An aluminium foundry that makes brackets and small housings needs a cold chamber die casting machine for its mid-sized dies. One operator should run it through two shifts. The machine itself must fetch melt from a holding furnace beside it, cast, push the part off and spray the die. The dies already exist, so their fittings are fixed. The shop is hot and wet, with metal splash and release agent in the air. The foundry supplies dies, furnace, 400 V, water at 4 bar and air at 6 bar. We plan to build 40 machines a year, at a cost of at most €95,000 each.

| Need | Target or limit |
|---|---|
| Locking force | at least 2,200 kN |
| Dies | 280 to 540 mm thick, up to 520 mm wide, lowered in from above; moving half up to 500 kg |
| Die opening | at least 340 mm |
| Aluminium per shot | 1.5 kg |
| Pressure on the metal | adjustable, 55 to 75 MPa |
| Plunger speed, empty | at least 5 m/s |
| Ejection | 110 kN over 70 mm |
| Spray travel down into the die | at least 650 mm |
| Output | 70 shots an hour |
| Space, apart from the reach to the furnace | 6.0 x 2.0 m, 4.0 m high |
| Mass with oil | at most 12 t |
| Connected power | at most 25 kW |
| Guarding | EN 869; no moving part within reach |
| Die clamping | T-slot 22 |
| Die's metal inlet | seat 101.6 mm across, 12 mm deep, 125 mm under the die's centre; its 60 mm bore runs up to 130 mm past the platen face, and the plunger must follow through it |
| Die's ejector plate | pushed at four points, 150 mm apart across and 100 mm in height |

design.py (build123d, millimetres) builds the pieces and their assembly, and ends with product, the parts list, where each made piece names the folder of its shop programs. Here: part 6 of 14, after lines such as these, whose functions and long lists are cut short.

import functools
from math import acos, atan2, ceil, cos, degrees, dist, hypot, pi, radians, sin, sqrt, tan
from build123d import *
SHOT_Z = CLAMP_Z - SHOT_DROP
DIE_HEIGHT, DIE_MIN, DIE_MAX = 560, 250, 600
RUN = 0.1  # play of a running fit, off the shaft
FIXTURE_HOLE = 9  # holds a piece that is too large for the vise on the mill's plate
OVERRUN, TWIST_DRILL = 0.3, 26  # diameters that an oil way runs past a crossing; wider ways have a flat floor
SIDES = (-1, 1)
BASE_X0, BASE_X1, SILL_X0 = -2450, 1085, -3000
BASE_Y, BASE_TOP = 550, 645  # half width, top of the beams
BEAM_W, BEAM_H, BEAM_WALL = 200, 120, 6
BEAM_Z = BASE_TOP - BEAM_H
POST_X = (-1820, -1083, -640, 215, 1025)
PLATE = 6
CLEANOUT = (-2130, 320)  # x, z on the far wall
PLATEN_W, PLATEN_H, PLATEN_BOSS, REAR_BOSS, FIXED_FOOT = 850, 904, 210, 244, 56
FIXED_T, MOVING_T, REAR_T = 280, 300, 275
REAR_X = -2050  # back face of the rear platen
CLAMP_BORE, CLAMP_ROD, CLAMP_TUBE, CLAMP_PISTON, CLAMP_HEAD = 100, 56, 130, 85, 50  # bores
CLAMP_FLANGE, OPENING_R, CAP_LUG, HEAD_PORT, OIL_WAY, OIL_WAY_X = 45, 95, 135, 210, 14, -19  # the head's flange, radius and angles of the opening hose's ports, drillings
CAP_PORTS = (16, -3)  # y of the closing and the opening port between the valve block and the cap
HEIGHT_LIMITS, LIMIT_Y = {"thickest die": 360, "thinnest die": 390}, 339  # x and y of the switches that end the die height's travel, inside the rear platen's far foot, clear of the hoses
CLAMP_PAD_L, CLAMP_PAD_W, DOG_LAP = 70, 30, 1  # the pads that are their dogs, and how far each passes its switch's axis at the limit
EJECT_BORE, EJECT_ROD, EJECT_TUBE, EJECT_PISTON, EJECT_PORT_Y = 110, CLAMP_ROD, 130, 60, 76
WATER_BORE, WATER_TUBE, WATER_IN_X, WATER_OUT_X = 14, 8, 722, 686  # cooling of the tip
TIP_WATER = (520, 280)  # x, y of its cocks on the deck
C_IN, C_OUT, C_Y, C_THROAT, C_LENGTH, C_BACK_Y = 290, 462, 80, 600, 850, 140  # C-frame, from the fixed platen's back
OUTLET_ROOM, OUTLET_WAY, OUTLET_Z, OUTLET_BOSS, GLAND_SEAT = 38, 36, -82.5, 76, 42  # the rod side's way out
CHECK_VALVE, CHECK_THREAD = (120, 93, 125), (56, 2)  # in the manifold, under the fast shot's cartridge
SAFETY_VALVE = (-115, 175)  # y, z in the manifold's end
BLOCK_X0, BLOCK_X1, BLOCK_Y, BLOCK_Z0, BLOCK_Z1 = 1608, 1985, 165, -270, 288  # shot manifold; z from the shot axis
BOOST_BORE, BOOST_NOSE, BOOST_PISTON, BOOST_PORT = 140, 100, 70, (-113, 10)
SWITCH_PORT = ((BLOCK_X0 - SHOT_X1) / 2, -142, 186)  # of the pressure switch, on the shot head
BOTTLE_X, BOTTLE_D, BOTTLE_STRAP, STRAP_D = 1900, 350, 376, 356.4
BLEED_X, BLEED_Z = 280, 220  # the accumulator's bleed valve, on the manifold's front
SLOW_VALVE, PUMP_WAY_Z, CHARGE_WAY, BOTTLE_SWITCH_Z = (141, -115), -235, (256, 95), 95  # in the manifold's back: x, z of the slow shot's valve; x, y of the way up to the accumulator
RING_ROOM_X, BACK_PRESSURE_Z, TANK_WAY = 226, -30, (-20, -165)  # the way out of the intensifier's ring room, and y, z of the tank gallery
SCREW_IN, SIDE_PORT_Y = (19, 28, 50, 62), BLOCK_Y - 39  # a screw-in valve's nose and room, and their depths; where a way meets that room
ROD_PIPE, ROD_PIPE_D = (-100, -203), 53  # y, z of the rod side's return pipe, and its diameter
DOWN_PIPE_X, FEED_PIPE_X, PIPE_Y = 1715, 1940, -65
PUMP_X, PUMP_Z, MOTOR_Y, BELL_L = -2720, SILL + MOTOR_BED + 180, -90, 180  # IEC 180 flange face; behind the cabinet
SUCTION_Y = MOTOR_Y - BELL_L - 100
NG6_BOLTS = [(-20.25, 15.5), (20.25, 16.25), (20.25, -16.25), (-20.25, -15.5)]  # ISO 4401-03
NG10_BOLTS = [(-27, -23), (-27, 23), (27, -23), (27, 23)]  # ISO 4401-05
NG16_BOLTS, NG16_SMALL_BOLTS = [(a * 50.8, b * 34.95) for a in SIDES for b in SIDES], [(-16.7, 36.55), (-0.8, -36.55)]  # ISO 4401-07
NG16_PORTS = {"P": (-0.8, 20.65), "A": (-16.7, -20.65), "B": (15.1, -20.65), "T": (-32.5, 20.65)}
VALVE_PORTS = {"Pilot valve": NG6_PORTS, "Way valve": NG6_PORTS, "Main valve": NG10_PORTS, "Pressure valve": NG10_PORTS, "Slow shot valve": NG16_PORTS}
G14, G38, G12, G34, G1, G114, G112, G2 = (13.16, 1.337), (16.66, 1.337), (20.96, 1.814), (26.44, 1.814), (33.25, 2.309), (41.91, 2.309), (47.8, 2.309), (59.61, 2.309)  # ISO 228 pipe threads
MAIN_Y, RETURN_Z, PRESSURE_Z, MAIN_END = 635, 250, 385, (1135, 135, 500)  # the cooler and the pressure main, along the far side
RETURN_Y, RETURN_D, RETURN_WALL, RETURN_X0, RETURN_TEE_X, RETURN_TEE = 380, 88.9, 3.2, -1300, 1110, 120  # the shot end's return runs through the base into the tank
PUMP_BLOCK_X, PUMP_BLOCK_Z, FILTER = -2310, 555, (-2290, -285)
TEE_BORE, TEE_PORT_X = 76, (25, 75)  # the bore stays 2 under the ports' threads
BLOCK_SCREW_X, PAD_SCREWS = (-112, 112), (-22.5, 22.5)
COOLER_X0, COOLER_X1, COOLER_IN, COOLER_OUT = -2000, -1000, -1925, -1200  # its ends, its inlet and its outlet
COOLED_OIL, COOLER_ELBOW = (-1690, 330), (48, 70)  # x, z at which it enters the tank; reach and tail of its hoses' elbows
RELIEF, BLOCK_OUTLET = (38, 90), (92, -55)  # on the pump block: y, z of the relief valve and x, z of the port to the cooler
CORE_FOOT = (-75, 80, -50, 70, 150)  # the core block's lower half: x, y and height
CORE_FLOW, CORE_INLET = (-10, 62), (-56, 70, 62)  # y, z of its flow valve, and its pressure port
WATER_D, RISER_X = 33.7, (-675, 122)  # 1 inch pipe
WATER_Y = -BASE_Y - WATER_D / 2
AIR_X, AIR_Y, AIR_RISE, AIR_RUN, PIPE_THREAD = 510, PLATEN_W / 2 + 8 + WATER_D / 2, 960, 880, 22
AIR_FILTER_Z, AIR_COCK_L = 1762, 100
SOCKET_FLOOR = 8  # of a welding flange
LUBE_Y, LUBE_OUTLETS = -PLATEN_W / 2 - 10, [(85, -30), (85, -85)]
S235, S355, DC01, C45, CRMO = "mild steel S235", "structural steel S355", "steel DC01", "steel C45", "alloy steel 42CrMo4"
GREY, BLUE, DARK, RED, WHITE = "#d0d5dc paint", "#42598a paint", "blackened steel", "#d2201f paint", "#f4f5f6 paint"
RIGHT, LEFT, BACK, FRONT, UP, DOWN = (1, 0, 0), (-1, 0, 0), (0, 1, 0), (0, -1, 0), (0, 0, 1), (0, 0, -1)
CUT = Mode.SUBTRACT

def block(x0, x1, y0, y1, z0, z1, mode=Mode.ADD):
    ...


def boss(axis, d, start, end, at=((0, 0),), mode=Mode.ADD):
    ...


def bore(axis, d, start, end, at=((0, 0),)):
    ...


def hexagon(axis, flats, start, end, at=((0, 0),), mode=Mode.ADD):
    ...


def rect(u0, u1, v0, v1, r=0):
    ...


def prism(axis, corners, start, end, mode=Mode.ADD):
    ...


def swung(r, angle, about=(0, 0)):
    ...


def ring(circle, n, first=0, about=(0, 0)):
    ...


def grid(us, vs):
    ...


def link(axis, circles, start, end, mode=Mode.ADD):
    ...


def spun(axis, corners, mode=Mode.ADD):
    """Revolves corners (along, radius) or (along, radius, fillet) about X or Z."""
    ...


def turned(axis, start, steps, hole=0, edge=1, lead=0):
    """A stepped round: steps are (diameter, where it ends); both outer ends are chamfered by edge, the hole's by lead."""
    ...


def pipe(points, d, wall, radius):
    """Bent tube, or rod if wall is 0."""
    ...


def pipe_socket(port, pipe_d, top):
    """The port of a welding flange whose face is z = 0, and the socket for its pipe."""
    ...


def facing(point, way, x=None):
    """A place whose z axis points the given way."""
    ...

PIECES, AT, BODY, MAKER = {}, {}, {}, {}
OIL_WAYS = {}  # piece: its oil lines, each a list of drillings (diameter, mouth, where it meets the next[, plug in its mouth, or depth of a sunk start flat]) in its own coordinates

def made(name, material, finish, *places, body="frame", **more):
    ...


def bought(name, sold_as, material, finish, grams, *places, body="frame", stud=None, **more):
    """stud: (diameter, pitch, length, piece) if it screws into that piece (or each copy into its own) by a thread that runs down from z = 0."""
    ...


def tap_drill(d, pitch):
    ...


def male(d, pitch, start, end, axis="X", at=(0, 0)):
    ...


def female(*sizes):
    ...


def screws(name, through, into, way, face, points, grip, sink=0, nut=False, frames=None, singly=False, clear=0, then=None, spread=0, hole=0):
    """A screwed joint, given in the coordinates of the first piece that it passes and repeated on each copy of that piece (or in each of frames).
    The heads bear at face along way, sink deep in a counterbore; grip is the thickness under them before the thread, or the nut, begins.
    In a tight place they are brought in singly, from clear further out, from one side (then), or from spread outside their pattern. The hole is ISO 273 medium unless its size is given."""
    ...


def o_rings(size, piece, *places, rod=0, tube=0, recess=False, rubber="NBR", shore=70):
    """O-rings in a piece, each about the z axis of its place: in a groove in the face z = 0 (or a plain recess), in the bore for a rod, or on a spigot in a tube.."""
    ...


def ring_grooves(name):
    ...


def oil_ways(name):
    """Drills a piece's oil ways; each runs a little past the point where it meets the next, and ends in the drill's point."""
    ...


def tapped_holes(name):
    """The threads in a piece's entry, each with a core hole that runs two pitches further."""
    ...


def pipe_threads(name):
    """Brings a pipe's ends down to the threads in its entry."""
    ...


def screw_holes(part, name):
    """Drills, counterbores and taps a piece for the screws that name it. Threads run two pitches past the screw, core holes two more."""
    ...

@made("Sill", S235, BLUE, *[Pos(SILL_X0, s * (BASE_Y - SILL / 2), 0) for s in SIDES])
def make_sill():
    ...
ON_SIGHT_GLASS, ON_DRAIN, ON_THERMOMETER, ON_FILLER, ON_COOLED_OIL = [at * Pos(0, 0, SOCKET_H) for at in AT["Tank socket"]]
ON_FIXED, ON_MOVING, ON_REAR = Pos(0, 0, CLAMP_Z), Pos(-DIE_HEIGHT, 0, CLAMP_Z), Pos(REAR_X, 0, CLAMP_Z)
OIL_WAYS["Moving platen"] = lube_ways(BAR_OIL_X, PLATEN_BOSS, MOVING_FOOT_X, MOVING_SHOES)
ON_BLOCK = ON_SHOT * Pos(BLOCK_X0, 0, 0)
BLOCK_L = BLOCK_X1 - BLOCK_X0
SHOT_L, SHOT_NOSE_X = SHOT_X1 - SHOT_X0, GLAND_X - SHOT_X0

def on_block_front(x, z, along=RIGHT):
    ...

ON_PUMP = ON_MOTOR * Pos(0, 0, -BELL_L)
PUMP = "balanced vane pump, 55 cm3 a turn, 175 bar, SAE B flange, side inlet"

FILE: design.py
@bought("Pump", PUMP, "cast iron", BLUE, 13800, ON_PUMP)
def make_pump():
    with BuildPart() as p:
        link("Z", [(-73, 0, 16), (0, -1, 59), (73, 0, 16), (0, 1, 59)], -14, 0)  # SAE B flange
        turned("Z", -35, [(100, 0), (101.6 - RUN, 9.5)])
        prism("Z", rect(-59, 59, -59, 59, 14), -162, -35)
        bore("Z", 28 + RUN, -60, 10)
        bore("X", 38, -59, -30, [(0, -100)])
        screw_holes(p.part, "Pump")
    return p.part


screws("Bolt M12x40", "Pump", "Bell housing", DOWN, -14, ring(146, 2), 14)


@bought("Pump shaft", PUMP, "steel", "steel", 200, ON_PUMP, body="pump rotor")
def make_pump_shaft():
    with BuildPart() as p:
        turned("Z", -60, [(28, 10), (22.22, 41)])
        block(-3.175, 3.175, 8, 13.9, 12, 39)
    return p.part


ON_SUCTION = facing((PUMP_X + 59, SUCTION_Y, PUMP_Z), RIGHT)
SUCTION_L, SUCTION_LEG = CLEANOUT[0] - PUMP_X - 59, 620  # it brings the strainer to the clean-out

@made("Suction pipe", S235, BLUE, ON_SUCTION, threads=[male(*G112, SUCTION_LEG - PIPE_THREAD, SUCTION_LEG, "X", (0, SUCTION_L))])
def make_suction_pipe():
    with BuildPart() as p:
        pipe([(0, 0, SOCKET_FLOOR), (0, 0, SUCTION_L), (SUCTION_LEG, 0, SUCTION_L)], 48.3, 4, 100)
        pipe_threads("Suction pipe")
    return p.part


@bought("Strainer", "suction strainer G1 1/2, 125 um, 130 L/min", "stainless steel", "steel", 600, ON_SUCTION * facing((SUCTION_LEG - 20, 0, SUCTION_L), RIGHT), threads=[female(*G112, 0, 20, "Z")])
def make_strainer():
    with BuildPart() as p:
        turned("Z", 0, [(60, 22), (86, 160)])
        bore("Z", G112[0], 0, 20)
        bore("Z", 42, 0, 150)
    return p.part


@bought("Breather", "filler breather G1, 10 um", "steel", "chrome", 250, ON_FILLER, stud=(*G1, 16, "Tank socket"))
def make_breather():
    with BuildPart() as p:
        turned("Z", -16, [(G1[0], 0), (45, 15), (80, 65)], edge=2)
    return p.part


@bought("Pressure filter", "pressure filter 110 L/min, 210 bar, 10 um, foot mounted", "cast iron", BLUE, 6500, Pos(*FILTER, BASE_TOP))
def make_pressure_filter():
    with BuildPart() as p:
        turned("Z", 0, [(126, 14), (84, 70), (92, 82), (76, 110), (96, 160)], edge=3)
        screw_holes(p.part, "Pressure filter")
    return p.part


screws("Cap screw M8x25", "Pressure filter", "Filter deck", UP, 14, ring(108, 3), 14, singly=True)


# ---- Valve blocks. Each valve lies along x on its face z = 0.
@made("Pump block", C45, BLUE, Pos(PUMP_BLOCK_X, BASE_Y, PUMP_BLOCK_Z))
def make_pump_block():
    with BuildPart() as p:
        block(-130, 130, 0, 90, -80, 170)  # relief valve and proportional pressure valve, on the far side
        bore("X", 28, -130, -80, [RELIEF])
        bore("Y", FIXTURE_HOLE, 0, 90, grid((-70, 62), (0, 55)))
        oil_ways("Pump block")
        screw_holes(p.part, "Pump block")
    return p.part


screws("Cap screw M10x90", ("Pump block", "Top beam"), "Clamp pad", BACK, 72, grid(BLOCK_SCREW_X, [BEAM_Z + BEAM_H / 2 - PUMP_BLOCK_Z + z for z in PAD_SCREWS]), 72 + BEAM_WALL, sink=18)

@made("Clamp block", C45, GREY, AT["Clamp cap"][0] * Pos(0, 0, -76), body="rear platen")
def make_clamp_block():
    with BuildPart() as p:
        prism("Y", [(-38, 0), (30, 0), (30, -4), (215, -4), (215, -74), (-38, -74)], -45, 45)
        oil_ways("Clamp block")
        ring_grooves("Clamp block")
        screw_holes(p.part, "Clamp block")
    return p.part


o_rings("12x2", "Clamp block", *[Pos(OIL_WAY_X, y, 0) for y in CAP_PORTS], recess=True)
screws("Cap screw M10x90", "Clamp block", "Clamp cap", DOWN, -74, [(OIL_WAY_X, -31), (OIL_WAY_X, 31)], 74)


@made("Ejector block", C45, GREY, ON_MOVING * Pos(-240, PLATEN_W / 2, 0), body="moving platen")
def make_ejector_block():
    with BuildPart() as p:
        block(0, 170, 0, 90, -60, 60)
        oil_ways("Ejector block")
        screw_holes(p.part, "Ejector block")
    return p.part


screws("Cap screw M10x90", "Ejector block", "Moving platen", BACK, 74, [(40, 48), (155, -48)], 74, sink=16)


@made("Core riser", S235, GREY, ON_MOVING * Pos(-110, 240, PLATEN_H / 2), body="moving platen")
def make_core_riser():
    with BuildPart() as p:
        prism("X", [(-70, 0), (40, 0), (40, 20), (220, 20), (220, 45), (-70, 45)], -72, 72)
        screw_holes(p.part, "Core riser")
    return p.part


screws("Cap screw M12x50", "Core riser", "Moving platen", UP, 28, grid((-55, 55), (-45, 15)), 28, sink=17)


@made("Core block", C45, GREY, AT["Core riser"][0] * Pos(0, 150, 45), body="moving platen")
def make_core_block():
    """Valve block of the core pullers."""
    with BuildPart() as p:
        block(-85, 110, -60, 80, CORE_FOOT[4], 255)
        block(*CORE_FOOT, 0)
        oil_ways("Core block")
        screw_holes(p.part, "Core block")
    return p.part


screws("Cap screw M12x50", "Core riser", "Core block", DOWN, 20, grid((-50, 50), (130, 195)), 25)


@made("Core port plate", C45, GREY, AT["Core block"][0] * Pos(0, -50, 0), body="moving platen")
def make_core_port_plate():
    with BuildPart() as p:
        block(-90, 68, -35, 0, 15, 148)
        screw_holes(p.part, "Core port plate")
    return p.part


screws("Cap screw M12x50", "Core port plate", "Core block", FRONT, -35, grid((-58, 8), (60, 120)), 35)


@bought("Core flow valve", "cartridge flow valve G1/2 with hand knob", "steel", "black plastic", 450, AT["Core block"][0] * facing((CORE_FOOT[0], *CORE_FLOW), LEFT),
        ON_BLOCK * facing((RING_ROOM_X, BLOCK_Y, TANK_WAY[1]), BACK), body=["moving platen", "frame"], stud=(*G12, 14, ["Core block", "Shot manifold"]))
def make_core_flow_valve():
    """One sets the cores' speed. The other meters out the intensifier's ring room, and so sets how fast the casting pressure rises."""
    with BuildPart() as p:
        turned("Z", -30, [(6 - RUN, -14), (G12[0], 0), (32, 45), (60, 82), (28, 108)], edge=2)
    return p.part


def valve_body(length, width, high):
    prism("Z", rect(-length / 2, length / 2, -width / 2, width / 2, 3), 0, high)


def valve_coils(name):
    """A valve's wet-pin solenoids, each with its ISO 4400 plug."""
    d, length, places = COILS[name]
    with BuildPart(mode=Mode.PRIVATE) as coil:
        turned("X", 0, [(d, 0.72 * length), (0.7 * d, length)], edge=2)
        prism("Z", rect(10, 40, -15, 15, 3), d / 2 - 6, d / 2 + 34)
    add([at * coil.part for at in places])


def coils(apart, high, *ends):
    return [Rot(0, 0, a) * Pos(apart / 2, 0, high) for a in ends]


PILOT = "4/2 solenoid spool valve ISO 4401-03, spring offset, P to B and A to T at rest, 24 V 30 W, 60 L/min"
NG6 = "4/3 solenoid spool valve ISO 4401-03, closed centre, 24 V 30 W, 60 L/min"
NG10 = "4/3 proportional spool valve ISO 4401-05, closed centre, 24 V 36 W, 120 L/min"  # the width of the pulses on its coils sets the speed
COILS = {"Pilot valve": (45, 70, coils(65, 24, 0)), "Way valve": (45, 70, coils(65, 24, 180, 0)), "Main valve": (62, 95, coils(100, 38, 0, 180)),
         "Pressure valve": (62, 95, coils(100, 38, 180)), "Slow shot valve": (45, 70, coils(65, 119, 0, 180))}  # diameter, length, places


@bought("Pilot valve", PILOT, "cast iron", "#3f5896 paint", 1600, on_block_front(1690, 1207.5, DOWN), on_block_front(1875, 1078.5, DOWN), facing((1914.5, -130, SHOT_Z + BLOCK_Z1), UP, LEFT))
def make_pilot_valve():
    """Outlet, boost and fast shot. With its coil dead, each puts the accumulator on its cartridge's spring room and so presses it shut."""
    with BuildPart() as p:
        valve_body(65, 46, 48)
        boss("X", 38, -70, 0, [(0, 24)])  # spring cap
        valve_coils("Pilot valve")
        screw_holes(p.part, "Pilot valve")
    return p.part


@bought("Way valve", NG6, "cast iron", "#3f5896 paint", 2000, on_block_front(1875, 870.5, DOWN), AT["Core block"][0] * facing((80, 12.5, 70), RIGHT, FRONT),
        AT["Core block"][0] * facing((12.5, 80, 200), BACK, LEFT), body=["frame"] + ["moving platen"] * 2)
def make_way_valve():
    """One fills the intensifier's ring room, 0.45 L, and so pushes it back; two work the cores."""
    with BuildPart() as p:
        valve_body(65, 46, 48)
        valve_coils("Way valve")
        screw_holes(p.part, "Way valve")
    return p.part


screws("Cap screw M5x50", "Pilot valve", "Shot manifold", UP, 41, NG6_BOLTS, 41, sink=7)
screws("Cap screw M5x50", "Way valve", "Shot manifold", UP, 41, NG6_BOLTS, 41, sink=7, frames=AT["Way valve"][:1])
screws("Cap screw M5x50", "Way valve", "Core block", UP, 41, NG6_BOLTS, 41, sink=7, frames=AT["Way valve"][1:])


@bought("Main valve", NG10, "cast iron", "#3f5896 paint", 5400, AT["Clamp block"][0] * facing((120, 45, -39), BACK),
        AT["Ejector block"][0] * facing((90, 90, 0), BACK), body=["rear platen", "moving platen"])
def make_main_valve():
    with BuildPart() as p:
        valve_body(100, 68, 72)  # clamp and ejector
        valve_coils("Main valve")
        screw_holes(p.part, "Main valve")
    return p.part


for k, holder in enumerate(("Clamp block", "Ejector block")):
    screws("Cap screw M6x70", "Main valve", holder, UP, 60, NG10_BOLTS, 60, sink=12, frames=AT["Main valve"][k:k + 1])


@bought("Pressure valve", "pilot-operated proportional relief valve ISO 4401-05, P to T, 5 to 140 bar, open when dead, 100 L/min, with plug amplifier 24 V 30 W for 0 to 10 V", "cast iron", "#3f5896 paint", 4300,
        AT["Pump block"][0] * facing((0, 90, -40), BACK))
def make_pressure_valve():
    """Sets the pump's pressure for each move: about 12 bar while the die closes, so that what is left in it stalls the clamp, then the locking, ejecting and charging pressures.
    Between moves, or with a dead coil or a broken wire, it lets the pump run free."""
    with BuildPart() as p:
        valve_body(100, 68, 72)
        valve_coils("Pressure valve")
        screw_holes(p.part, "Pressure valve")
    return p.part


screws("Cap screw M6x70", "Pressure valve", "Pump block", UP, 60, NG10_BOLTS, 60, sink=12)


def on_block_back(x, z, along=RIGHT):
    return ON_BLOCK * facing((x, BLOCK_Y, z), BACK, along)


@bought("Slow shot valve", "pilot-operated 4/3 proportional spool valve ISO 4401-07, closed centre, internal pilot and drain, 350 bar, 24 V 30 W, 220 L/min at 10 bar, 460 L/min at most", "cast iron", "#3f5896 paint", 11900,
        on_block_back(*SLOW_VALVE, UP))
def make_slow_shot_valve():
    """A slow shot of 0.45 m/s takes 257 L/min."""
    with BuildPart() as p:
        valve_body(200, 92, 95)
        valve_body(65, 46, 143)
        valve_coils("Slow shot valve")
        screw_holes(p.part, "Slow shot valve")
    return p.part


screws("Cap screw M10x90", "Slow shot valve", "Shot manifold", UP, 74, NG16_BOLTS, 74, sink=21)
screws("Cap screw M6x70", "Slow shot valve", "Shot manifold", UP, 60, NG16_SMALL_BOLTS, 60, sink=35)
FEED_X, CHARGE_Z = FEED_PIPE_X - BLOCK_X0, SLOW_VALVE[1] + NG16_PORTS["P"][0]


def screw_in_valve(*head):
    """A G1 cartridge whose nose seals in the way ahead of its room.."""
    turned("Z", -SCREW_IN[3], [(SCREW_IN[0] - RUN, -18), (G1[0], 0), *head])
    hexagon("Z", 41, 0, 14)


@bought("Charge valve", "pilot-operated solenoid poppet valve with built-in check valve, cartridge G1, side to nose only, normally closed, 150 L/min, 350 bar, 24 V 30 W", "steel", "#2c3550 paint", 1000,
        on_block_back(FEED_X, CHARGE_Z), stud=(*G1, 18, "Shot manifold"))
def make_charge_valve():
    """Open until the accumulator's pressure switch answers. Its check valve keeps the stored oil from the pump's main, also while the coil is on."""
    with BuildPart() as p:
        screw_in_valve((20, 18), (45, 75), (26, 88))
    return p.part


@bought("Relief valve", "cartridge relief valve G1, nose to side, 3 to 140 bar by a knob with lock nut, 120 L/min", "steel", "zinc steel", 650, AT["Pump block"][0] * facing((-130, *RELIEF), LEFT),
        on_block_back(RING_ROOM_X, BACK_PRESSURE_Z), stud=(*G1, 18, ["Pump block", "Shot manifold"]))
def make_relief_valve():
    """One guards the pump. The other sets the casting pressure: each bar in the intensifier's ring room takes 0.96 off its 274 bar, from 91 down to 47 MPa on the metal."""
    with BuildPart() as p:
        screw_in_valve((24, 40), (12, 48), (36, 66))
    return p.part


@bought("Dump valve", "solenoid poppet valve G3/4 with throttle, normally open, 24 V dc", "steel", "#2c3550 paint", 2600, facing((BLOCK_X1, -110, 905), RIGHT), stud=(*G34, 16, "Shot manifold"))
def make_dump_valve():
    with BuildPart() as p:
        turned("Z", -34, [(8 - RUN, -16), (G34[0], 0), (40, 8)])
        prism("Z", rect(-32, 32, -36, 36, 6), 6, 90)
        turned("Z", 90, [(48, 150), (34, 170)], edge=2)
    return p.part


@bought("Safety valve", "type-tested accumulator safety valve, cartridge G3/4, sealed at 160 bar, 90 L/min", "steel", "zinc steel", 300, ON_BLOCK * facing((BLOCK_L, *SAFETY_VALVE), RIGHT), stud=(*G34, 16, "Shot manifold"))
def make_safety_valve():
    """No valve lies between it and the accumulator."""
    with BuildPart() as p:
        turned("Z", -55, [(10 - RUN, -16), (G34[0], 0), (24, 38)])
        hexagon("Z", 32, 0, 12)
    return p.part


@bought("Needle valve", "needle valve G1/2, 350 bar, with hand wheel", "steel", "zinc steel", 500, facing((BLOCK_X1, 0, 1357), RIGHT), stud=(*G12, 14, "Shot manifold"))
def make_needle_valve():
    with BuildPart() as p:
        turned("Z", -50, [(6 - RUN, -14), (G12[0], 0), (34, 55), (14, 105), (46, 118)], edge=2)
    return p.part


@bought("Bleed valve", "screw-in needle valve G1/2 with square body and knob, 350 bar", "steel", "#4a4c60 paint", 2300, ON_BLOCK * facing((BLEED_X, -BLOCK_Y, BLEED_Z), FRONT), stud=(*G12, 14, "Shot manifold"))
def make_bleed_valve():
    """Lets the accumulator down to the tank by hand."""
    with BuildPart() as p:
        turned("Z", -46, [(6 - RUN, -14), (G12[0], 0), (30, 62), (50, 88)], edge=2)
        prism("Z", rect(-35, 35, -35, 35, 8), 2, 56)
        bore("Z", 8, 62, 88, ring(55, 12))  # flutes of the knob
    return p.part


@bought("Gauge", "pressure gauge 63, 0 to 400 bar, on a shut-off cock G1/4", "stainless steel", "dark grey paint", 450, Pos(1630, -135, SHOT_Z + BLOCK_Z1) * Rot(0, 0, 15), stud=(*G14, 12, "Shot manifold"))
def make_gauge():
    with BuildPart() as p:
        turned("Z", -12, [(G14[0], 0), (34, 44), (14, 75)])
        boss("Y", 70, -16, 16, [(0, 102)])
        bore("Y", 60, -16, -13, [(0, 102)])
    return p.part


@bought("Gas gauge", "pressure gauge 63, 0 to 250 bar, on an elbow G1/4", "stainless steel", "chrome", 350, facing((BLOCK_X1, -75, 1372), RIGHT), stud=(*G14, 12, "Shot manifold"))
def make_gas_gauge():
    with BuildPart() as p:
        turned("Z", -12, [(G14[0], 0), (18, 72)])
        boss("Y", 14, 0, 30, [(0, 60)])
        boss("X", 70, -16, 16, [(60, 60)])
        bore("X", 60, -16, -13, [(60, 60)])
    return p.part


@bought("Pressure switch", "piston pressure switch, flange mounted, 20 to 350 bar, changeover", "aluminium", "dark grey paint", 600, AT["Shot head"][0] * Pos(SWITCH_PORT),
        on_block_back(CHARGE_WAY[0], BOTTLE_SWITCH_Z, LEFT))
def make_pressure_switch():
    """One starts the intensifier. The other, ends the accumulator's charge at the set pressure, and no shot is fired under it."""
    with BuildPart() as p:
        prism("Z", rect(-22, 22, -14, 14, 4), 0, 14)
        prism("Y", rect(-66, 28, 12, 72, 6), -22, 22)
        bore("Z", 4, 0, 10)
        ring_grooves("Pressure switch")
        screw_holes(p.part, "Pressure switch")
    return p.part


o_rings("12x2", "Pressure switch", facing((0, 0, 0), DOWN), recess=True)
for at, holder in zip(AT["Pressure switch"], ("Shot head", "Shot manifold")):
    screws("Cap screw M6x70", "Pressure switch", holder, UP, 60, ring(30, 2), 60, sink=12, frames=[at])  # it lifts straight off, with the manifold in place


# ---- Pipes
@made("Return flange", S235, BLUE, Pos(DOWN_PIPE_X, PIPE_Y, SHOT_Z + BLOCK_Z0), facing((RETURN_TEE_X + RETURN_TEE, RETURN_Y, RETURN_Z), LEFT), ON_SUCTION * Rot(180, 0, 0))
def make_return_flange():
    """Two end the return pipe, and a third the pump's suction pipe."""
    with BuildPart() as p:
        prism("Z", rect(-52, 52, -42, 42, 10), -35, 0)  # SAE 1 1/2
        pipe_socket(38, 48.3, -35)
        ring_grooves("Return flange")
        screw_holes(p.part, "Return flange")
    return p.part


o_rings("47x3.5", "Return flange", Pos())
for k, holder in enumerate(("Shot manifold", "Return tee", "Pump")):
    screws("Cap screw M12x50", "Return flange", holder, DOWN, -35, grid((-34.95, 34.95), (-17.85, 17.85)), 35, frames=AT["Return flange"][k:k + 1])


@made("Return pipe", S235, BLUE, AT["Return flange"][0])
def make_return_pipe():
    with BuildPart() as p:
        x, y, z = AT["Return flange"][1].position - AT["Return flange"][0].position
        pipe([(0, 0, -SOCKET_FLOOR), (0, 0, z), (0, y, z), (x + SOCKET_FLOOR, y, z)], 48.3, 3.2, 100)  # its flanges are tacked on in place
    return p.part


@bought("Oil cooler", "shell and tube oil cooler 130 x 1000, oil ports G1, 8 kW at 80 L/min of oil and 25 L/min of water", "steel", BLUE, 27000, Pos(COOLER_X0, MAIN_Y, RETURN_Z))
def make_oil_cooler():
    """Takes only the pump's flow: the oil of the two pressure valves, the clamp, the ejector and the cores."""
    with BuildPart() as p:
        length = COOLER_X1 - COOLER_X0
        turned("X", 0, [(155, 45), (130, length - 45), (155, length)], edge=4)
        for x in POST_X[:2]:
            block(x - COOLER_X0 - 25, x - COOLER_X0 + 25, BASE_Y - MAIN_Y, BASE_Y - MAIN_Y + 8, -105, 105)
            block(x - COOLER_X0 - 25, x - COOLER_X0 + 25, BASE_Y - MAIN_Y, 0, -30, 30)
        ports = [(x - COOLER_X0, 0) for x in (COOLER_IN, COOLER_OUT)]
        boss("Y", 52, BASE_Y - MAIN_Y, 0, ports)
        bore("Y", 25, BASE_Y - MAIN_Y, 0, ports)
        boss("X", 20, -35, 0, [(0, -45), (0, 45)])  # hose tails for the water
        bore("X", 14, -34, 30, [(0, -45), (0, 45)])
        bore("X", 42, ports[0][0] - 20, ports[1][0] + 20)  # the oil's way round the tubes
        screw_holes(p.part, "Oil cooler")
    return p.part


def swivel_elbow():
    reach, tail = COOLER_ELBOW
    turned("Z", -16, [(G1[0], 0), (32, reach)])
    for z0, z1 in ((0, 10), (13, 26)):
        hexagon("Z", 41, z0, z1)
    boss("X", 42, -20, tail, [(0, reach)])
    bore("Z", 22, -16, reach)
    bore("X", 24, -12, tail - 1, [(0, reach)])


@bought("Cooler elbow", "stud adapter G1 with swivel elbow and crimped tail for DN25 hose, 250 bar", "steel", "zinc steel", 600, AT["Pump block"][0] * facing((BLOCK_OUTLET[0], 0, BLOCK_OUTLET[1]), FRONT),
        facing((COOLER_IN, BASE_Y, RETURN_Z), FRONT, UP), facing((COOLER_OUT, BASE_Y, RETURN_Z), FRONT, LEFT), ON_COOLED_OIL,
        facing((PUMP_X, SUCTION_Y - 25, PUMP_Z + 59), UP, (0.6, 0.8, 0)), AT["Pump block"][0] * facing((-130, 45, -40), LEFT, (0, -0.96, -0.28)),
        stud=(*G1, 16, ["Pump block", "Oil cooler", "Oil cooler", "Tank socket", "Pump", "Pump block"]))
def make_cooler_elbow():
    """The last two let the pump's hose run in one flat bow."""
    with BuildPart() as p:
        swivel_elbow()
    return p.part


screws("Bolt M8x20", "Oil cooler", "Post", BACK, BASE_Y - MAIN_Y + 8, grid([x - COOLER_X0 for x in POST_X[:2]], (-90, 90)), 8)


@made("Return main", S235, BLUE, Pos(RETURN_X0, RETURN_Y, RETURN_Z))
def make_return_main():
    """Lets the fast shot's surge straight into the tank, under the oil."""
    with BuildPart() as p:
        turned("X", 0, [(RETURN_D, RETURN_TEE_X - RETURN_X0)], RETURN_D - 2 * RETURN_WALL, edge=0)
    return p.part


@made("Return tee", S235, BLUE, Pos(RETURN_TEE_X, RETURN_Y, RETURN_Z))
def make_return_tee():
    with BuildPart() as p:
        half = RETURN_TEE / 2
        block(0, RETURN_TEE, -half, half, -half, half)  # the head of the return main
        bore("X", TEE_BORE, 0, RETURN_TEE - 30)
        bore("X", 38, 0, RETURN_TEE)
        bore("Z", 20, 0, half, [(x, 0) for x in TEE_PORT_X])
        screw_holes(p.part, "Return tee")
    return p.part


@bought("Drain check valve", "in-line check valve G3/4, male and female, opens at 0.03 bar", "steel", "zinc steel", 250, AT["Return tee"][0] * Pos(TEE_PORT_X[0], 0, RETURN_TEE / 2), stud=(*G34, 16, "Return tee"))
def make_drain_check_valve():
    """Keeps the return's surge from the shot gland."""
    with BuildPart() as p:
        boss("Z", G34[0], -16, 0)
        hexagon("Z", 36, 0, 50)
        bore("Z", 16, -16, 10)
        screw_holes(p.part, "Drain check valve")
    return p.part


LINE_VALVE, LINE_VALVE_FACE = (1808, PIPE_Y, 235), 40


@made("Feed flange", S235, BLUE, Pos(FEED_PIPE_X, PIPE_Y, SHOT_Z + BLOCK_Z0), AT["Pump block"][0] * Pos(33, 45, -80) * Rot(0, 0, 90), Pos(LINE_VALVE) * facing((LINE_VALVE_FACE, 0, 0), LEFT))
def make_feed_flange():
    with BuildPart() as p:
        prism("Z", rect(-36, 36, -26, 26, 8), -30, 0)  # SAE 3/4
        pipe_socket(19, 26.9, -30)
        ring_grooves("Feed flange")
        screw_holes(p.part, "Feed flange")
    return p.part


o_rings("26x3", "Feed flange", Pos())
for k, holder in enumerate(("Shot manifold", "Pump block", "Line valve")):
    screws("Cap screw M10x45", "Feed flange", holder, DOWN, -30, grid((-23.8, 23.8), (-11.1, 11.1)), 30, frames=AT["Feed flange"][k:k + 1], singly=True)


MAIN_START = AT["Feed flange"][1].position
CLAMP_PAD = MAIN_START.Y - 24 - BASE_Y


@made("Pressure main", S355, BLUE, Pos(MAIN_START))
def make_pressure_main():
    with BuildPart() as p:
        (x, y, z), low = Vector(MAIN_END) - MAIN_START, PRESSURE_Z - MAIN_START.Z
        pipe([(0, 0, -SOCKET_FLOOR), (0, 0, low), (x, 0, low), (x, 0, z + 100), (x, y, z + 100), (x, y, z)], 26.9, 4, 55)
    return p.part


@made("Main socket", S235, BLUE, Pos(MAIN_END))
def make_main_socket():
    with BuildPart() as p:
        turned("Z", -30, [(40, 12)], 19)
        bore("Z", 27, 0, 12)
        screw_holes(p.part, "Main socket")
    return p.part


@bought("Pipe clamp half", "half of a pipe clamp DIN 3015 for 26.9 pipe, heavy series", "PP", "#2f6b45 plastic", 60,
        *[Pos(x, MAIN_START.Y, PRESSURE_Z) * Rot(a, 0, 0) for a in (0, 180) for x in POST_X[2::2]])
def make_pipe_clamp_half():
    with BuildPart() as p:
        block(-15, 15, 0, 24, -35, 35)
        bore("X", 26.9, -15, 15)
        screw_holes(p.part, "Pipe clamp half")
    return p.part


@made("Clamp pad", S235, BLUE, *[Pos(x, BASE_Y, PRESSURE_Z) for x in POST_X[2::2]],
      *[Pos(PUMP_BLOCK_X + x, BASE_Y - BEAM_WALL - CLAMP_PAD, BEAM_Z + BEAM_H / 2) for x in BLOCK_SCREW_X],
      *[Pos(REAR_X + DIE_HEIGHT - die + x + s * (CLAMP_PAD_L / 2 - DOG_LAP), BASE_Y - BEAM_W - CLAMP_PAD, BASE_TOP + CLAMP_PAD_W / 2) * Rot(0, 90, 0)
        for s, die, x in zip(SIDES, (DIE_MAX, DIE_MIN), HEIGHT_LIMITS.values())])
def make_clamp_pad():
    """Two carry the pipe clamps; two more, in the end of the far beam, take the pump block's screws. The last two, on the side of its way pad, are the dogs of the die height's
    limit switches: one stops the motor before the nuts run off the tie bars, the other before the bars meet their caps."""
    with BuildPart() as p:
        block(-CLAMP_PAD_W / 2, CLAMP_PAD_W / 2, 0, CLAMP_PAD, -CLAMP_PAD_L / 2, CLAMP_PAD_L / 2)
        screw_holes(p.part, "Clamp pad")
    return p.part


screws("Cap screw M10x45", ("Pipe clamp half", "Pipe clamp half"), "Clamp pad", BACK, 9, grid([0], PAD_SCREWS), 33, sink=15, frames=AT["Pipe clamp half"][:2])


@made("Feed pipe", S355, BLUE, AT["Feed flange"][0])
def make_feed_pipe():
    with BuildPart() as p:
        low = LINE_VALVE[2] - SHOT_Z - BLOCK_Z0
        pipe([(0, 0, -SOCKET_FLOOR), (0, 0, low), (LINE_VALVE[0] + LINE_VALVE_FACE + SOCKET_FLOOR - FEED_PIPE_X, 0, low)], 26.9, 4, 55)
    return p.part


@bought("Line valve", "high pressure ball valve DN20, 315 bar, G3/4 to SAE 3/4 flange port", "steel", "#2c3550 paint", 2200, Pos(LINE_VALVE))
def make_line_valve():
    with BuildPart() as p:
        prism("X", rect(-36, 36, -30, 30, 5), -32, LINE_VALVE_FACE)
        boss("Z", 18, 30, 52)
        link("Z", [(0, 0, 12), (0, 90, 7)], 52, 58)
        bore("X", 19, -10, LINE_VALVE_FACE)
        bore("Y", 17, 0, 36, [(-3, 0)])
        screw_holes(p.part, "Line valve")
    return p.part


screws("Cap screw M6x70", "Line valve", "Pipe arm", UP, 30, [(-25, -12), (-25, 12)], 60)


WATER_RUN, WATER_TAIL = BASE_X1 + 45 - RISER_X[1], 230


@made("Water main", S235, BLUE, Pos(RISER_X[1], WATER_Y, 158), threads=[male(*G1, WATER_TAIL - PIPE_THREAD, WATER_TAIL, "Y", (WATER_RUN, 0))])
def make_water_main():
    with BuildPart() as p:
        pipe([(0, 0, 316), (0, 0, 0), (WATER_RUN, 0, 0), (WATER_RUN, WATER_TAIL, 0)], WATER_D, 4.5, 52)  # the foundry's hose screws onto its tail
        pipe_threads("Water main")
        screw_holes(p.part, "Water main")
    return p.part


@made("Water riser", S235, BLUE, Pos(RISER_X[0], WATER_Y, 195), threads=[male(*G1, 0, 20, "Z")])
def make_water_riser():
    with BuildPart() as p:
        turned("Z", 0, [(G1[0], 26), (WATER_D, 225)], WATER_D - 9, edge=0)  # the foundry's drain hose screws on below
        screw_holes(p.part, "Water riser")
    return p.part


@made("Riser plug", S235, BLUE, Pos(RISER_X[1], WATER_Y, 474), Pos(RISER_X[0], WATER_Y, 420))
def make_riser_plug():
    with BuildPart() as p:
        boss("Z", WATER_D, 0, 4)
    return p.part


TIP_COCK_X = (WATER_IN_X - WATER_OUT_X) / 2


OIL_WAYS["Tip water block"] = {name: [(6, (s * TIP_COCK_X, 0, 40), (s * TIP_COCK_X, 0, 23))] for name, s in zip(("return", "feed"), SIDES)}  # from each cock down to its port


@made("Tip water block", S235, BLUE, Pos(*TIP_WATER, BASE_TOP - PLATE), threads=[female(*G14, 30, 16, "Y", (s * TIP_COCK_X, 22)) for s in SIDES])
def make_tip_water_block():
    """The foundry's water for the plunger tip comes and goes by two G1/4 ports in its back."""
    with BuildPart() as p:
        block(-40, 40, -20, 30, 0, 40)
        bore("Y", 8, -5, 30, [(s * TIP_COCK_X, 22) for s in SIDES])
        oil_ways("Tip water block")
        tapped_holes("Tip water block")
        screw_holes(p.part, "Tip water block")
    return p.part


SUPPLY_COCKS = [facing((RISER_X[1] + s * WATER_D / 2, WATER_Y, z), (s, 0, 0), (0, s, 0)) for s, z in ((-1, 255), (-1, 322), (-1, 455), (1, 335))]
RETURN_COCKS = [facing((RISER_X[0] + WATER_D / 2, WATER_Y, z), RIGHT) for z in (262, 330, 398)]
TIP_COCKS = [AT["Tip water block"][0] * Pos(s * TIP_COCK_X, 0, 40) for s in SIDES]


@bought("Water cock", "mini ball valve G1/4 with hose tail", "brass", "brass", 60, *TIP_COCKS, *SUPPLY_COCKS, *RETURN_COCKS, stud=(*G14, 6, ["Tip water block"] * 2 + ["Water main"] * 4 + ["Water riser"] * 3))
def make_water_cock():
    with BuildPart() as p:
        turned("Z", -6, [(G14[0], 0), (19, 28), (10, 48)], 6)
        boss("Y", 8, 3, 16, [(0, 15)])
        block(-4, 4, 16, 20, 5, 34)
    return p.part


@made("Air bracket", S235, GREY, Pos(FIXED_T, PLATEN_W / 2, 1240))
def make_air_bracket():
    with BuildPart() as p:
        block(-110, AIR_X - FIXED_T + 50, 0, AIR_Y - PLATEN_W / 2 - WATER_D / 2, -24, 24)
        screw_holes(p.part, "Air bracket")
    return p.part


screws("Bolt M8x20", "Air bracket", "Fixed platen", BACK, 8, [(-85, 0), (-30, 0)], 8)


@made("Air pipe", S235, BLUE, Pos(AIR_X, AIR_Y, 722), threads=[male(*G1, reach - PIPE_THREAD, reach, axis) for reach, axis in ((AIR_RISE, "Z"), (AIR_RUN, "X"))])
def make_air_pipe():
    with BuildPart() as p:
        pipe([(0, 0, AIR_RISE), (0, 0, 0), (AIR_RUN, 0, 0)], WATER_D, 3.2, 70)  # the foundry's hose screws onto its lower end
        pipe_threads("Air pipe")
    return p.part


@bought("Air filter", "air service unit G1: lockable shut-off and dump valve, and filter regulator with gauge and automatic drain, 3000 L/min, 0.5 to 8 bar", "aluminium", "copper", 3800,
        Pos(AIR_X, AIR_Y, AIR_FILTER_Z), threads=[female(*G1, -AIR_COCK_L, 20 - AIR_COCK_L, "Z")])
def make_air_filter():
    """Holds the air at 5 bar; its valve shuts off and vents the sprayer and the pawl for work in the die."""
    with BuildPart() as p:
        spun("Z", [(0, 0), (0, 62, 15), (255, 62, 15), (255, 0)])
        link("Y", [(0, 68, 16), (0, 138, 16)], -62, -50)  # seat of the outlets
        boss("Y", 50, 50, 85, [(0, 150), (0, 210)])  # gauge and setting knob
        bore("Y", 44, 83, 85, [(0, 150)])
        prism("Z", rect(-30, 30, -30, 30, 6), -AIR_COCK_L, 0)  # dump valve
        boss("X", 44, 30, 42, [(0, -45)])
        block(42, 62, -5, 5, -70, -20)  # its knob
        bore("Y", 8, -5, 5, [(53, -30)])  # for a padlock
        boss("Y", 24, -65, -30, [(0, -45)])  # silencer
        bore("Z", G1[0], -AIR_COCK_L, 20 - AIR_COCK_L)
        screw_holes(p.part, "Air filter")
    return p.part


# ---- Oil ways in the blocks
def ports_of(valve, k, piece):
    """Where the ports of a valve lie on its block."""
    return {name: tuple((AT[piece][0].inverse() * AT[valve][k - 1] * Pos(*at)).position) for name, at in VALVE_PORTS[valve].items()}


def valve_room(x, z):
    """The room round the side port of a screw-in valve in the shot manifold's back."""
    return SCREW_IN[1], (x, BLOCK_Y, z), (x, BLOCK_Y - SCREW_IN[2] + OVERRUN * SCREW_IN[1], z)


def from_back(d, port, y):
    """A drilling square into the shot manifold's back, from a port to y."""
    return d, (port[0], BLOCK_Y, port[-1]), (port[0], y, port[-1])


CLAMPING, EJECTING = [ports_of("Main valve", k, piece) for k, piece in enumerate(("Clamp block", "Ejector block"), 1)]
UNLOADING, SLOW_SHOT = ports_of("Pressure valve", 1, "Pump block"), ports_of("Slow shot valve", 1, "Shot manifold")
OUTLET_PILOT, BOOST_PILOT, FAST_PILOT = [ports_of("Pilot valve", k, "Shot manifold") for k in (1, 2, 3)]
RESETTING, CORE_1, CORE_2 = [ports_of("Way valve", k, piece) for k, piece in enumerate(("Shot manifold", "Core block", "Core block"), 1)]
OIL_WAYS["Pump block"] = {
    "pump to the two pressure valves and to the filter": [(19, (-130, 45, -40), (0, 45, -40)), (20, (-33, 38, 170), (-33, 38, -40), "R1"), (19, (-33, 0, 135), (-33, 38, 135)),
                                                         (19, (-80, *RELIEF), (-33, *RELIEF)), (11, UNLOADING["P"], (0, 45, -45))],
    "pressure": [(19, (-99, 0, 135), (-99, 66, 135)), (20, (-130, 66, 135), (33, 66, 135), "R1"), (19, (33, 0, 135), (33, 66, 135)), (18, (33, 45, 170), (33, 45, -80))],
    "tank": [(18, (92, 60, 170), (92, 60, -55)), (19, (99, 0, 135), (99, 60, 135)), (21, (92, 0, -55), (92, 55, -55)),
             (14, (130, 66, RELIEF[1]), (-96, 66, RELIEF[1]), "R3/8"), (15, (-96, 90, RELIEF[1]), (-96, *RELIEF), "R3/8"),
             (11, UNLOADING["T1"], (23.8, 68, -30.5)), (11.5, (130, 68, -30), (24, 68, -30), "R1/4")]}
OIL_WAYS["Clamp block"] = {
    "pressure": [(11.5, (215, 8, -58), (15, 8, -58), "R1/4"), (11, CLAMPING["P"], (120, 8, -55.7)), (11, (15, 45, -55), (15, -22, -55), "R1/4")],
    "tank": [(11.5, (215, -22, -29), (60, -22, -29), "R1/4"), (14, (60, -22, -74), (60, -22, -29)), (11, CLAMPING["T1"], (143.8, -22, -29.5))],
    **{name: [(11, CLAMPING[port], (CLAMPING[port][0], y, -40.6)), (11.5, (-38, y, -40), (round(CLAMPING[port][0]), y, -40), "R1/4"), (11, (OIL_WAY_X, y, 0), (OIL_WAY_X, y, -40))]
       for name, port, y in zip(("close", "open"), "AB", CAP_PORTS)}}
OIL_WAYS["Clamp cap"] = {
    "close": [(OIL_WAY, (0, CAP_PORTS[0], -25), (OIL_WAY_X, CAP_PORTS[0], -25)), (11, (OIL_WAY_X, CAP_PORTS[0], -76), (OIL_WAY_X, CAP_PORTS[0], -25))],
    "open": [(OIL_WAY, (30, *swung(OPENING_R, CAP_LUG)), (OIL_WAY_X, *swung(OPENING_R, CAP_LUG))), (10.5, (OIL_WAY_X, CAP_PORTS[1], -76), (OIL_WAY_X, *swung(OPENING_R, CAP_LUG)))]}
OIL_WAYS["Clamp head"] = {
    "open": [(OIL_WAY, (-CLAMP_HEAD, *swung(41, HEAD_PORT)), (OIL_WAY_X - 1, *swung(41, HEAD_PORT))), (OIL_WAY - 1, (OIL_WAY_X, *swung(115, HEAD_PORT)), (OIL_WAY_X, *swung(46, HEAD_PORT)), "R3/8")]}
OIL_WAYS["Ejector bridge"] = {"back": [(OIL_WAY, (-50, 42, -22), (-26, 42, -22)), (OIL_WAY - 1, (-25, 185, -22), (-25, 47, -22))]}
OIL_WAYS["Ejector cap"] = {"forward": [(OIL_WAY, (0, 30, 0), (-16, 30, 0)), (OIL_WAY - 1, (-17, EJECT_PORT_Y, 0), (-17, 35, 0))]}
OIL_WAYS["Ejector block"] = {
    "pressure": [(12, (124, 62, 60), (124, 62, -60)), (11.5, (170, 62, -18), (90, 62, -18), "R1/4"), (11, EJECTING["P"], (90, 62, -16.7))],
    "tank": [(12, (64, 62, 60), (64, 62, -60)), (11, EJECTING["T"], (66.2, 62, 9.5))],
    "forward": [(11, EJECTING["A"], (84, 40, 22)), (10, (0, 40, 22), (84, 40, 22))],
    "back": [(11, EJECTING["B"], (100.3, 40, -1.6)), (10, (12, 40, -22), (100, 40, -3))]}
OIL_WAYS["Core block"] = {
    "pressure, to the flow valve's side": [(8, CORE_INLET, (CORE_INLET[0], *CORE_FLOW))],
    "metered, from its nose to both valves": [(6, (-52, *CORE_FLOW), (11, *CORE_FLOW)), (8, (11, CORE_FLOW[0], 255), (11, *CORE_FLOW), "R1/4"),
                                              (6, CORE_1["P"], (11, CORE_FLOW[0], 80.4)), (6, CORE_2["P"], (11.25, CORE_FLOW[0], 189.6))],
    "tank": [(11, (-20, 70, 45), (-20, 3, 45)), (8, (-20, 3, 255), (-20, 3, 45), "R1/4"), (6, CORE_1["T"], (-20, 11, 45)), (6, CORE_2["T"], (-20, 3, 230))],
    **{f"core {k} {port}": [(6, valve[port], (x, y, z)), (8, (x, y, 255), (x, y, z), "R1/4")]  # plugged until a die has cores
       for k, valve, port, x, y, z in ((1, CORE_1, "B", 55, -11, 70), (1, CORE_1, "A", 57, 24, 70), (2, CORE_2, "B", -22, 38, 200), (2, CORE_2, "A", 38, 38, 200))}}
OIL_WAYS["Shot cylinder"] = {
    "rod side": [(OUTLET_WAY, (SHOT_NOSE_X, 0, OUTLET_Z), (30, 0, OUTLET_Z), "R1 1/4"), (OUTLET_WAY + 1, (30, 0, -250), (30, 0, OUTLET_Z - 2), "R1 1/4"),
                 (OUTLET_WAY + 2, (30, -C_BACK_Y, ROD_PIPE[1]), (30, 0, ROD_PIPE[1]), "R1 1/4"), (OUTLET_WAY, (OUTLET_BOSS, *ROD_PIPE), (34, *ROD_PIPE))],
    "leak oil": [(6, (SHOT_NOSE_X, 65, 0), (30, 65, 0)), (5, (30, C_BACK_Y, 0), (30, 66, 0))]}
OIL_WAYS["Shot head"] = {"piston side to the pressure switch": [(6, (SWITCH_PORT[0], 0, SWITCH_PORT[2]), (SWITCH_PORT[0], 0, 40), "R1/4"),
                                                                (5, (SWITCH_PORT[0], BLOCK_Y, 168), (*SWITCH_PORT[:2], 168), "R1/4"), (4, SWITCH_PORT, (*SWITCH_PORT[:2], 168))]}
OIL_WAYS["Shot manifold"] = {
    "pump": [(19, (FEED_X, PIPE_Y, BLOCK_Z0), (FEED_X, PIPE_Y, PUMP_WAY_Z)), (14, (BLOCK_L, PIPE_Y, PUMP_WAY_Z), (255, PIPE_Y, PUMP_WAY_Z), "R3/8"),
             (6, RESETTING["P"], (256.6, PIPE_Y, -235.75)), (*from_back(15, (FEED_X, PUMP_WAY_Z), PIPE_Y + 4), "R3/8"),
             valve_room(FEED_X, CHARGE_Z), (14, (FEED_X, SIDE_PORT_Y, BLOCK_Z0), (FEED_X, SIDE_PORT_Y, CHARGE_Z), "R3/8")],

    "accumulator": [(50, (BOTTLE_X - BLOCK_X0, 0, BLOCK_Z1), (BOTTLE_X - BLOCK_X0, 0, 175)), (52, (BLOCK_L, 0, 175), (120, 0, 175), "R2"), (50, (120, 43, 175), (120, 0, 175)),
                    (30, (188, -BLOCK_Y, 175), (188, 0, 175), "R1"), (22, (188, -68, BLOCK_Z1), (188, -68, 25), "R1"), (32, (188, -80, 25), (188, -72, 25)),
                    (10, (267, -90, BLOCK_Z1), (267, -90, -195), "R1/4"), (8, (BOTTLE_X - BLOCK_X0, 0, BLOCK_Z1), (267, -90, 170), 46),
                    (6, FAST_PILOT["P"], (267, -90, 200)), (6, BOOST_PILOT["P"], (263, -90, -28)), (6, OUTLET_PILOT["P"], (110, -5, 170)),
                    (8, (350, -110, -200), (342, -110, -200)), (5, (345, -110, -200), (267, -90, -195)), (6, (335, 0, 252), (310, 0, 252))],
    "bleed valve, from the accumulator to the tank": [(14, (BLEED_X, -BLOCK_Y, BLEED_Z), (BLEED_X, -136, BLEED_Z)), (6, (BLEED_X, -BLOCK_Y, BLEED_Z), (BLEED_X, -18, BLEED_Z))],
    "accumulator to the slow shot valve, the charge valve and the sensor": [
        (*from_back(24, (CHARGE_WAY[0], 166), 0), "R1"), (20, (*CHARGE_WAY, BLOCK_Z1), (*CHARGE_WAY, CHARGE_Z + 4), "R1"), from_back(5, (CHARGE_WAY[0], BOTTLE_SWITCH_Z), CHARGE_WAY[1]),
        (22, (BLOCK_L, CHARGE_WAY[1] - 3, CHARGE_Z), (SLOW_SHOT["P"][0], CHARGE_WAY[1] - 3, CHARGE_Z), "R1"), from_back(17.5, SLOW_SHOT["P"], CHARGE_WAY[1]), from_back(SCREW_IN[0], (FEED_X, CHARGE_Z), CHARGE_WAY[1])],
    "safety valve, from the accumulator to the tank": [(10, (BLOCK_L, *SAFETY_VALVE), (188, *SAFETY_VALVE)), (8, (360, -123, SAFETY_VALVE[1]), (290, -140, SAFETY_VALVE[1]))],
    "accumulator gauge": [(12, (BLOCK_L, 0, 252), (339, 0, 252)), (6, (340, -BLOCK_Y, 251), (340, 0, 251), "R1/4"), (4, (366, -75, 265), (340, -75, 251), 9)],
    "fast shot, through the check valve": [(57, (*CHECK_VALVE[:2], BLOCK_Z1), (*CHECK_VALVE[:2], CHECK_VALVE[2] + OVERRUN * 57), "R2"), (tap_drill(*CHECK_THREAD), CHECK_VALVE, (*CHECK_VALVE[:2], 0))],
    "piston side": [(48, (22, 28, 0), (120, 93, 0), 77), (20, (120, 93, 0), (120, 93, SLOW_SHOT["B"][2])), from_back(17.5, SLOW_SHOT["B"], 95),
                    (4, (22, -135, 279), (22, -35, 25), 12)],
    "rod side": [(38, (0, *ROD_PIPE), (80, *ROD_PIPE)), from_back(17.5, SLOW_SHOT["A"], -105)],
    "intensifier": [(25, (BLOCK_L, *BOOST_PORT), (200, *BOOST_PORT)), (6, BOOST_PILOT["A"], (267, -116, 8))],
    "intensifier's ring room": [from_back(SCREW_IN[0], (RING_ROOM_X, BACK_PRESSURE_Z), 60), (8, (231, -45, BLOCK_Z0), (231, -45, -50), "R1/4"), (6, RESETTING["A"], (231, -45, -195))],
    "from its relief valve to the flow valve's nose": [valve_room(RING_ROOM_X, BACK_PRESSURE_Z), from_back(6, (RING_ROOM_X, TANK_WAY[1]), SIDE_PORT_Y),
                                                       (15, (RING_ROOM_X, SIDE_PORT_Y, BLOCK_Z0), (RING_ROOM_X, SIDE_PORT_Y, BACK_PRESSURE_Z), "R3/8")],
    "tank": [(50, (104, -43, -177), (104, 5, -177)), (38, (DOWN_PIPE_X - BLOCK_X0, PIPE_Y, BLOCK_Z0), (104, 0, -177)), (17, SLOW_SHOT["T"], (118, 5, -177)),
             (22, (BLOCK_L, *TANK_WAY), (104, *TANK_WAY), "R1"), (8, (290, -BLOCK_Y, TANK_WAY[1]), (290, *TANK_WAY), "R1/4"), (10, (290, -138, BLOCK_Z0), (290, -138, 230), "R1/4"),
             (8, (BLOCK_L, BLOCK_Y - 19, TANK_WAY[1]), (RING_ROOM_X + 9, BLOCK_Y - 19, TANK_WAY[1]), "R1/4"), (*from_back(10, (275, TANK_WAY[1]), TANK_WAY[0]), "R1/4"),
             (8, (BLOCK_L, -138, 101), (93, -138, 101), "R1/4"),
             (6, FAST_PILOT["T"], (292, -140, 230)), (6, BOOST_PILOT["T"], (290, -138, -28)), (6, RESETTING["T"], (290, -138, -236)), (6, OUTLET_PILOT["T"], (92.4, -138, 101.25)),
             (4, (365, -116, -200), (290, -138, -200), 15),
             (19, (42, BLOCK_Y, 0), (42, 100, 0)), (14, (42, 100, BLOCK_Z0), (42, 100, 0), "R3/8"), (13, (0, 100, -160), (142, 100, -160), "R3/8")],
    "fast shot pilot": [(6, FAST_PILOT["B"], (255, -120, 217)), (7, (170, BLOCK_Y, 204), (255, -120, 217))],
    "boost pilot": [(6, BOOST_PILOT["B"], (228, -95, -55)), (7, (188, -BLOCK_Y, -16), (228, -95, -55))],
    "outlet pilot": [(6, OUTLET_PILOT["B"], (60, -120, 80)), (8, (60, -120, BLOCK_Z1), (60, -120, -140), "R1/4"), (7, (54, -BLOCK_Y, -148), (60, -120, -140))]}
OIL_WAYS["Intensifier cap"] = {"intensifier": [(24, (0, *BOOST_PORT), (20, *BOOST_PORT)), (22, (22, -150, 0), (22, -48, 0), "R1"), (24, (-20, -48, 0), (22, -48, 0))]}
OIL_WAYS["Shot valve cover"] = {"pilot": [(7, (*swung(58, 30), 0), (*swung(40, 30), 24), 5), (6, (*swung(15, 30), 0), (*swung(40, 30), 24))]}
OIL_WAYS["Boost valve cover"] = {"pilot": [(7, (0, -41, 0), (0, -25, 22), 5), (6, (0, -8, 0), (0, -25, 22))]}
PLUG_SIZES = {"R1/4": (G14, 10, 7), "R3/8": (G38, 10, 8), "R1": (G1, 12, 17), "R1 1/4": (G114, 18, 22), "R2": (G2, 22, 32)}  # DIN 906: thread, length, socket

PLUGS = {size: [(piece, AT[piece][0] * Location(Plane(mouth, z_dir=Vector(mouth) - Vector(meets)))) for piece, lines in OIL_WAYS.items() for drillings in lines.values()
                for _, mouth, meets, *plug in drillings if plug == [size]] for size in PLUG_SIZES}
PLUGS["R1"].append(("Tank socket", ON_DRAIN))  # drains the tank


def screw_plug(size):
    (d, _), length, socket = PLUG_SIZES[size]
    turned("Z", -length, [(d, 0)], edge=0.5)
    hexagon("Z", socket, -length / 2, 0, mode=CUT)


def plugged(size):
    """What the parts list says of all plugs of one size."""
    pieces = [piece for piece, _ in PLUGS[size]]
    return dict(body=[BODY[piece][0] for piece in pieces], stud=(*PLUG_SIZES[size][0], PLUG_SIZES[size][1], pieces))


@bought("Small plug", "taper plug DIN 906 R1/4", "steel", GREY, 8, *[at for _, at in PLUGS["R1/4"]], **plugged("R1/4"))
def make_small_plug():
    with BuildPart() as p:
        screw_plug("R1/4")
    return p.part


@bought("Middle plug", "taper plug DIN 906 R3/8", "steel", GREY, 14, *[at for _, at in PLUGS["R3/8"]], **plugged("R3/8"))
def make_middle_plug():
    with BuildPart() as p:
        screw_plug("R3/8")
    return p.part


@bought("Large plug", "taper plug DIN 906 R1", "steel", GREY, 68, *[at for _, at in PLUGS["R1"]], **plugged("R1"))
def make_large_plug():
    with BuildPart() as p:
        screw_plug("R1")
    return p.part


@bought("Outlet plug", "taper plug DIN 906 R1 1/4", "steel", GREY, 150, *[at for _, at in PLUGS["R1 1/4"]], **plugged("R1 1/4"))
def make_outlet_plug():
    with BuildPart() as p:
        screw_plug("R1 1/4")
    return p.part


@bought("Main way plug", "taper plug DIN 906 R2", "steel", GREY, 400, *[at for _, at in PLUGS["R2"]], **plugged("R2"))
def make_main_way_plug():
    with BuildPart() as p:
        screw_plug("R2")
    return p.part


# ---- Central lubrication
@bought("Lubricator", "lubrication pump 3 L tank, 24 V 30 W, 20 bar, with two outlets, level switch and gauge", "aluminium", "#aebbd6 paint", 3400, ON_REAR * Pos(85, -PLATEN_W / 2, -197), body="rear platen")
def make_lubricator():
    with BuildPart() as p:
        prism("Z", rect(-112, 100, -115, -4, 12), 0, 135)
        block(-70, 130, -4, 0, 60, 165)  # wall plate
        prism("Y", rect(0, 50, 4, 131, 10), -120, -110)  # level glass in its bezel
        link("Y", [(25, z, 15) for z in (28, 107)], -120, -116, CUT)
        prism("Z", rect(-92, -15, -100, -20, 6), 135, 245)  # motor and timer
        boss("Z", 52, 135, 200, [(45, -62)])  # filler
        boss("Z", 12, 200, 215, [(45, -62)])
        boss("Y", 44, -76, -50, [(45, 232)])  # gauge
        hexagon("Z", 11, 135, 145, LUBE_OUTLETS)
        screw_holes(p.part, "Lubricator")
    return p.part
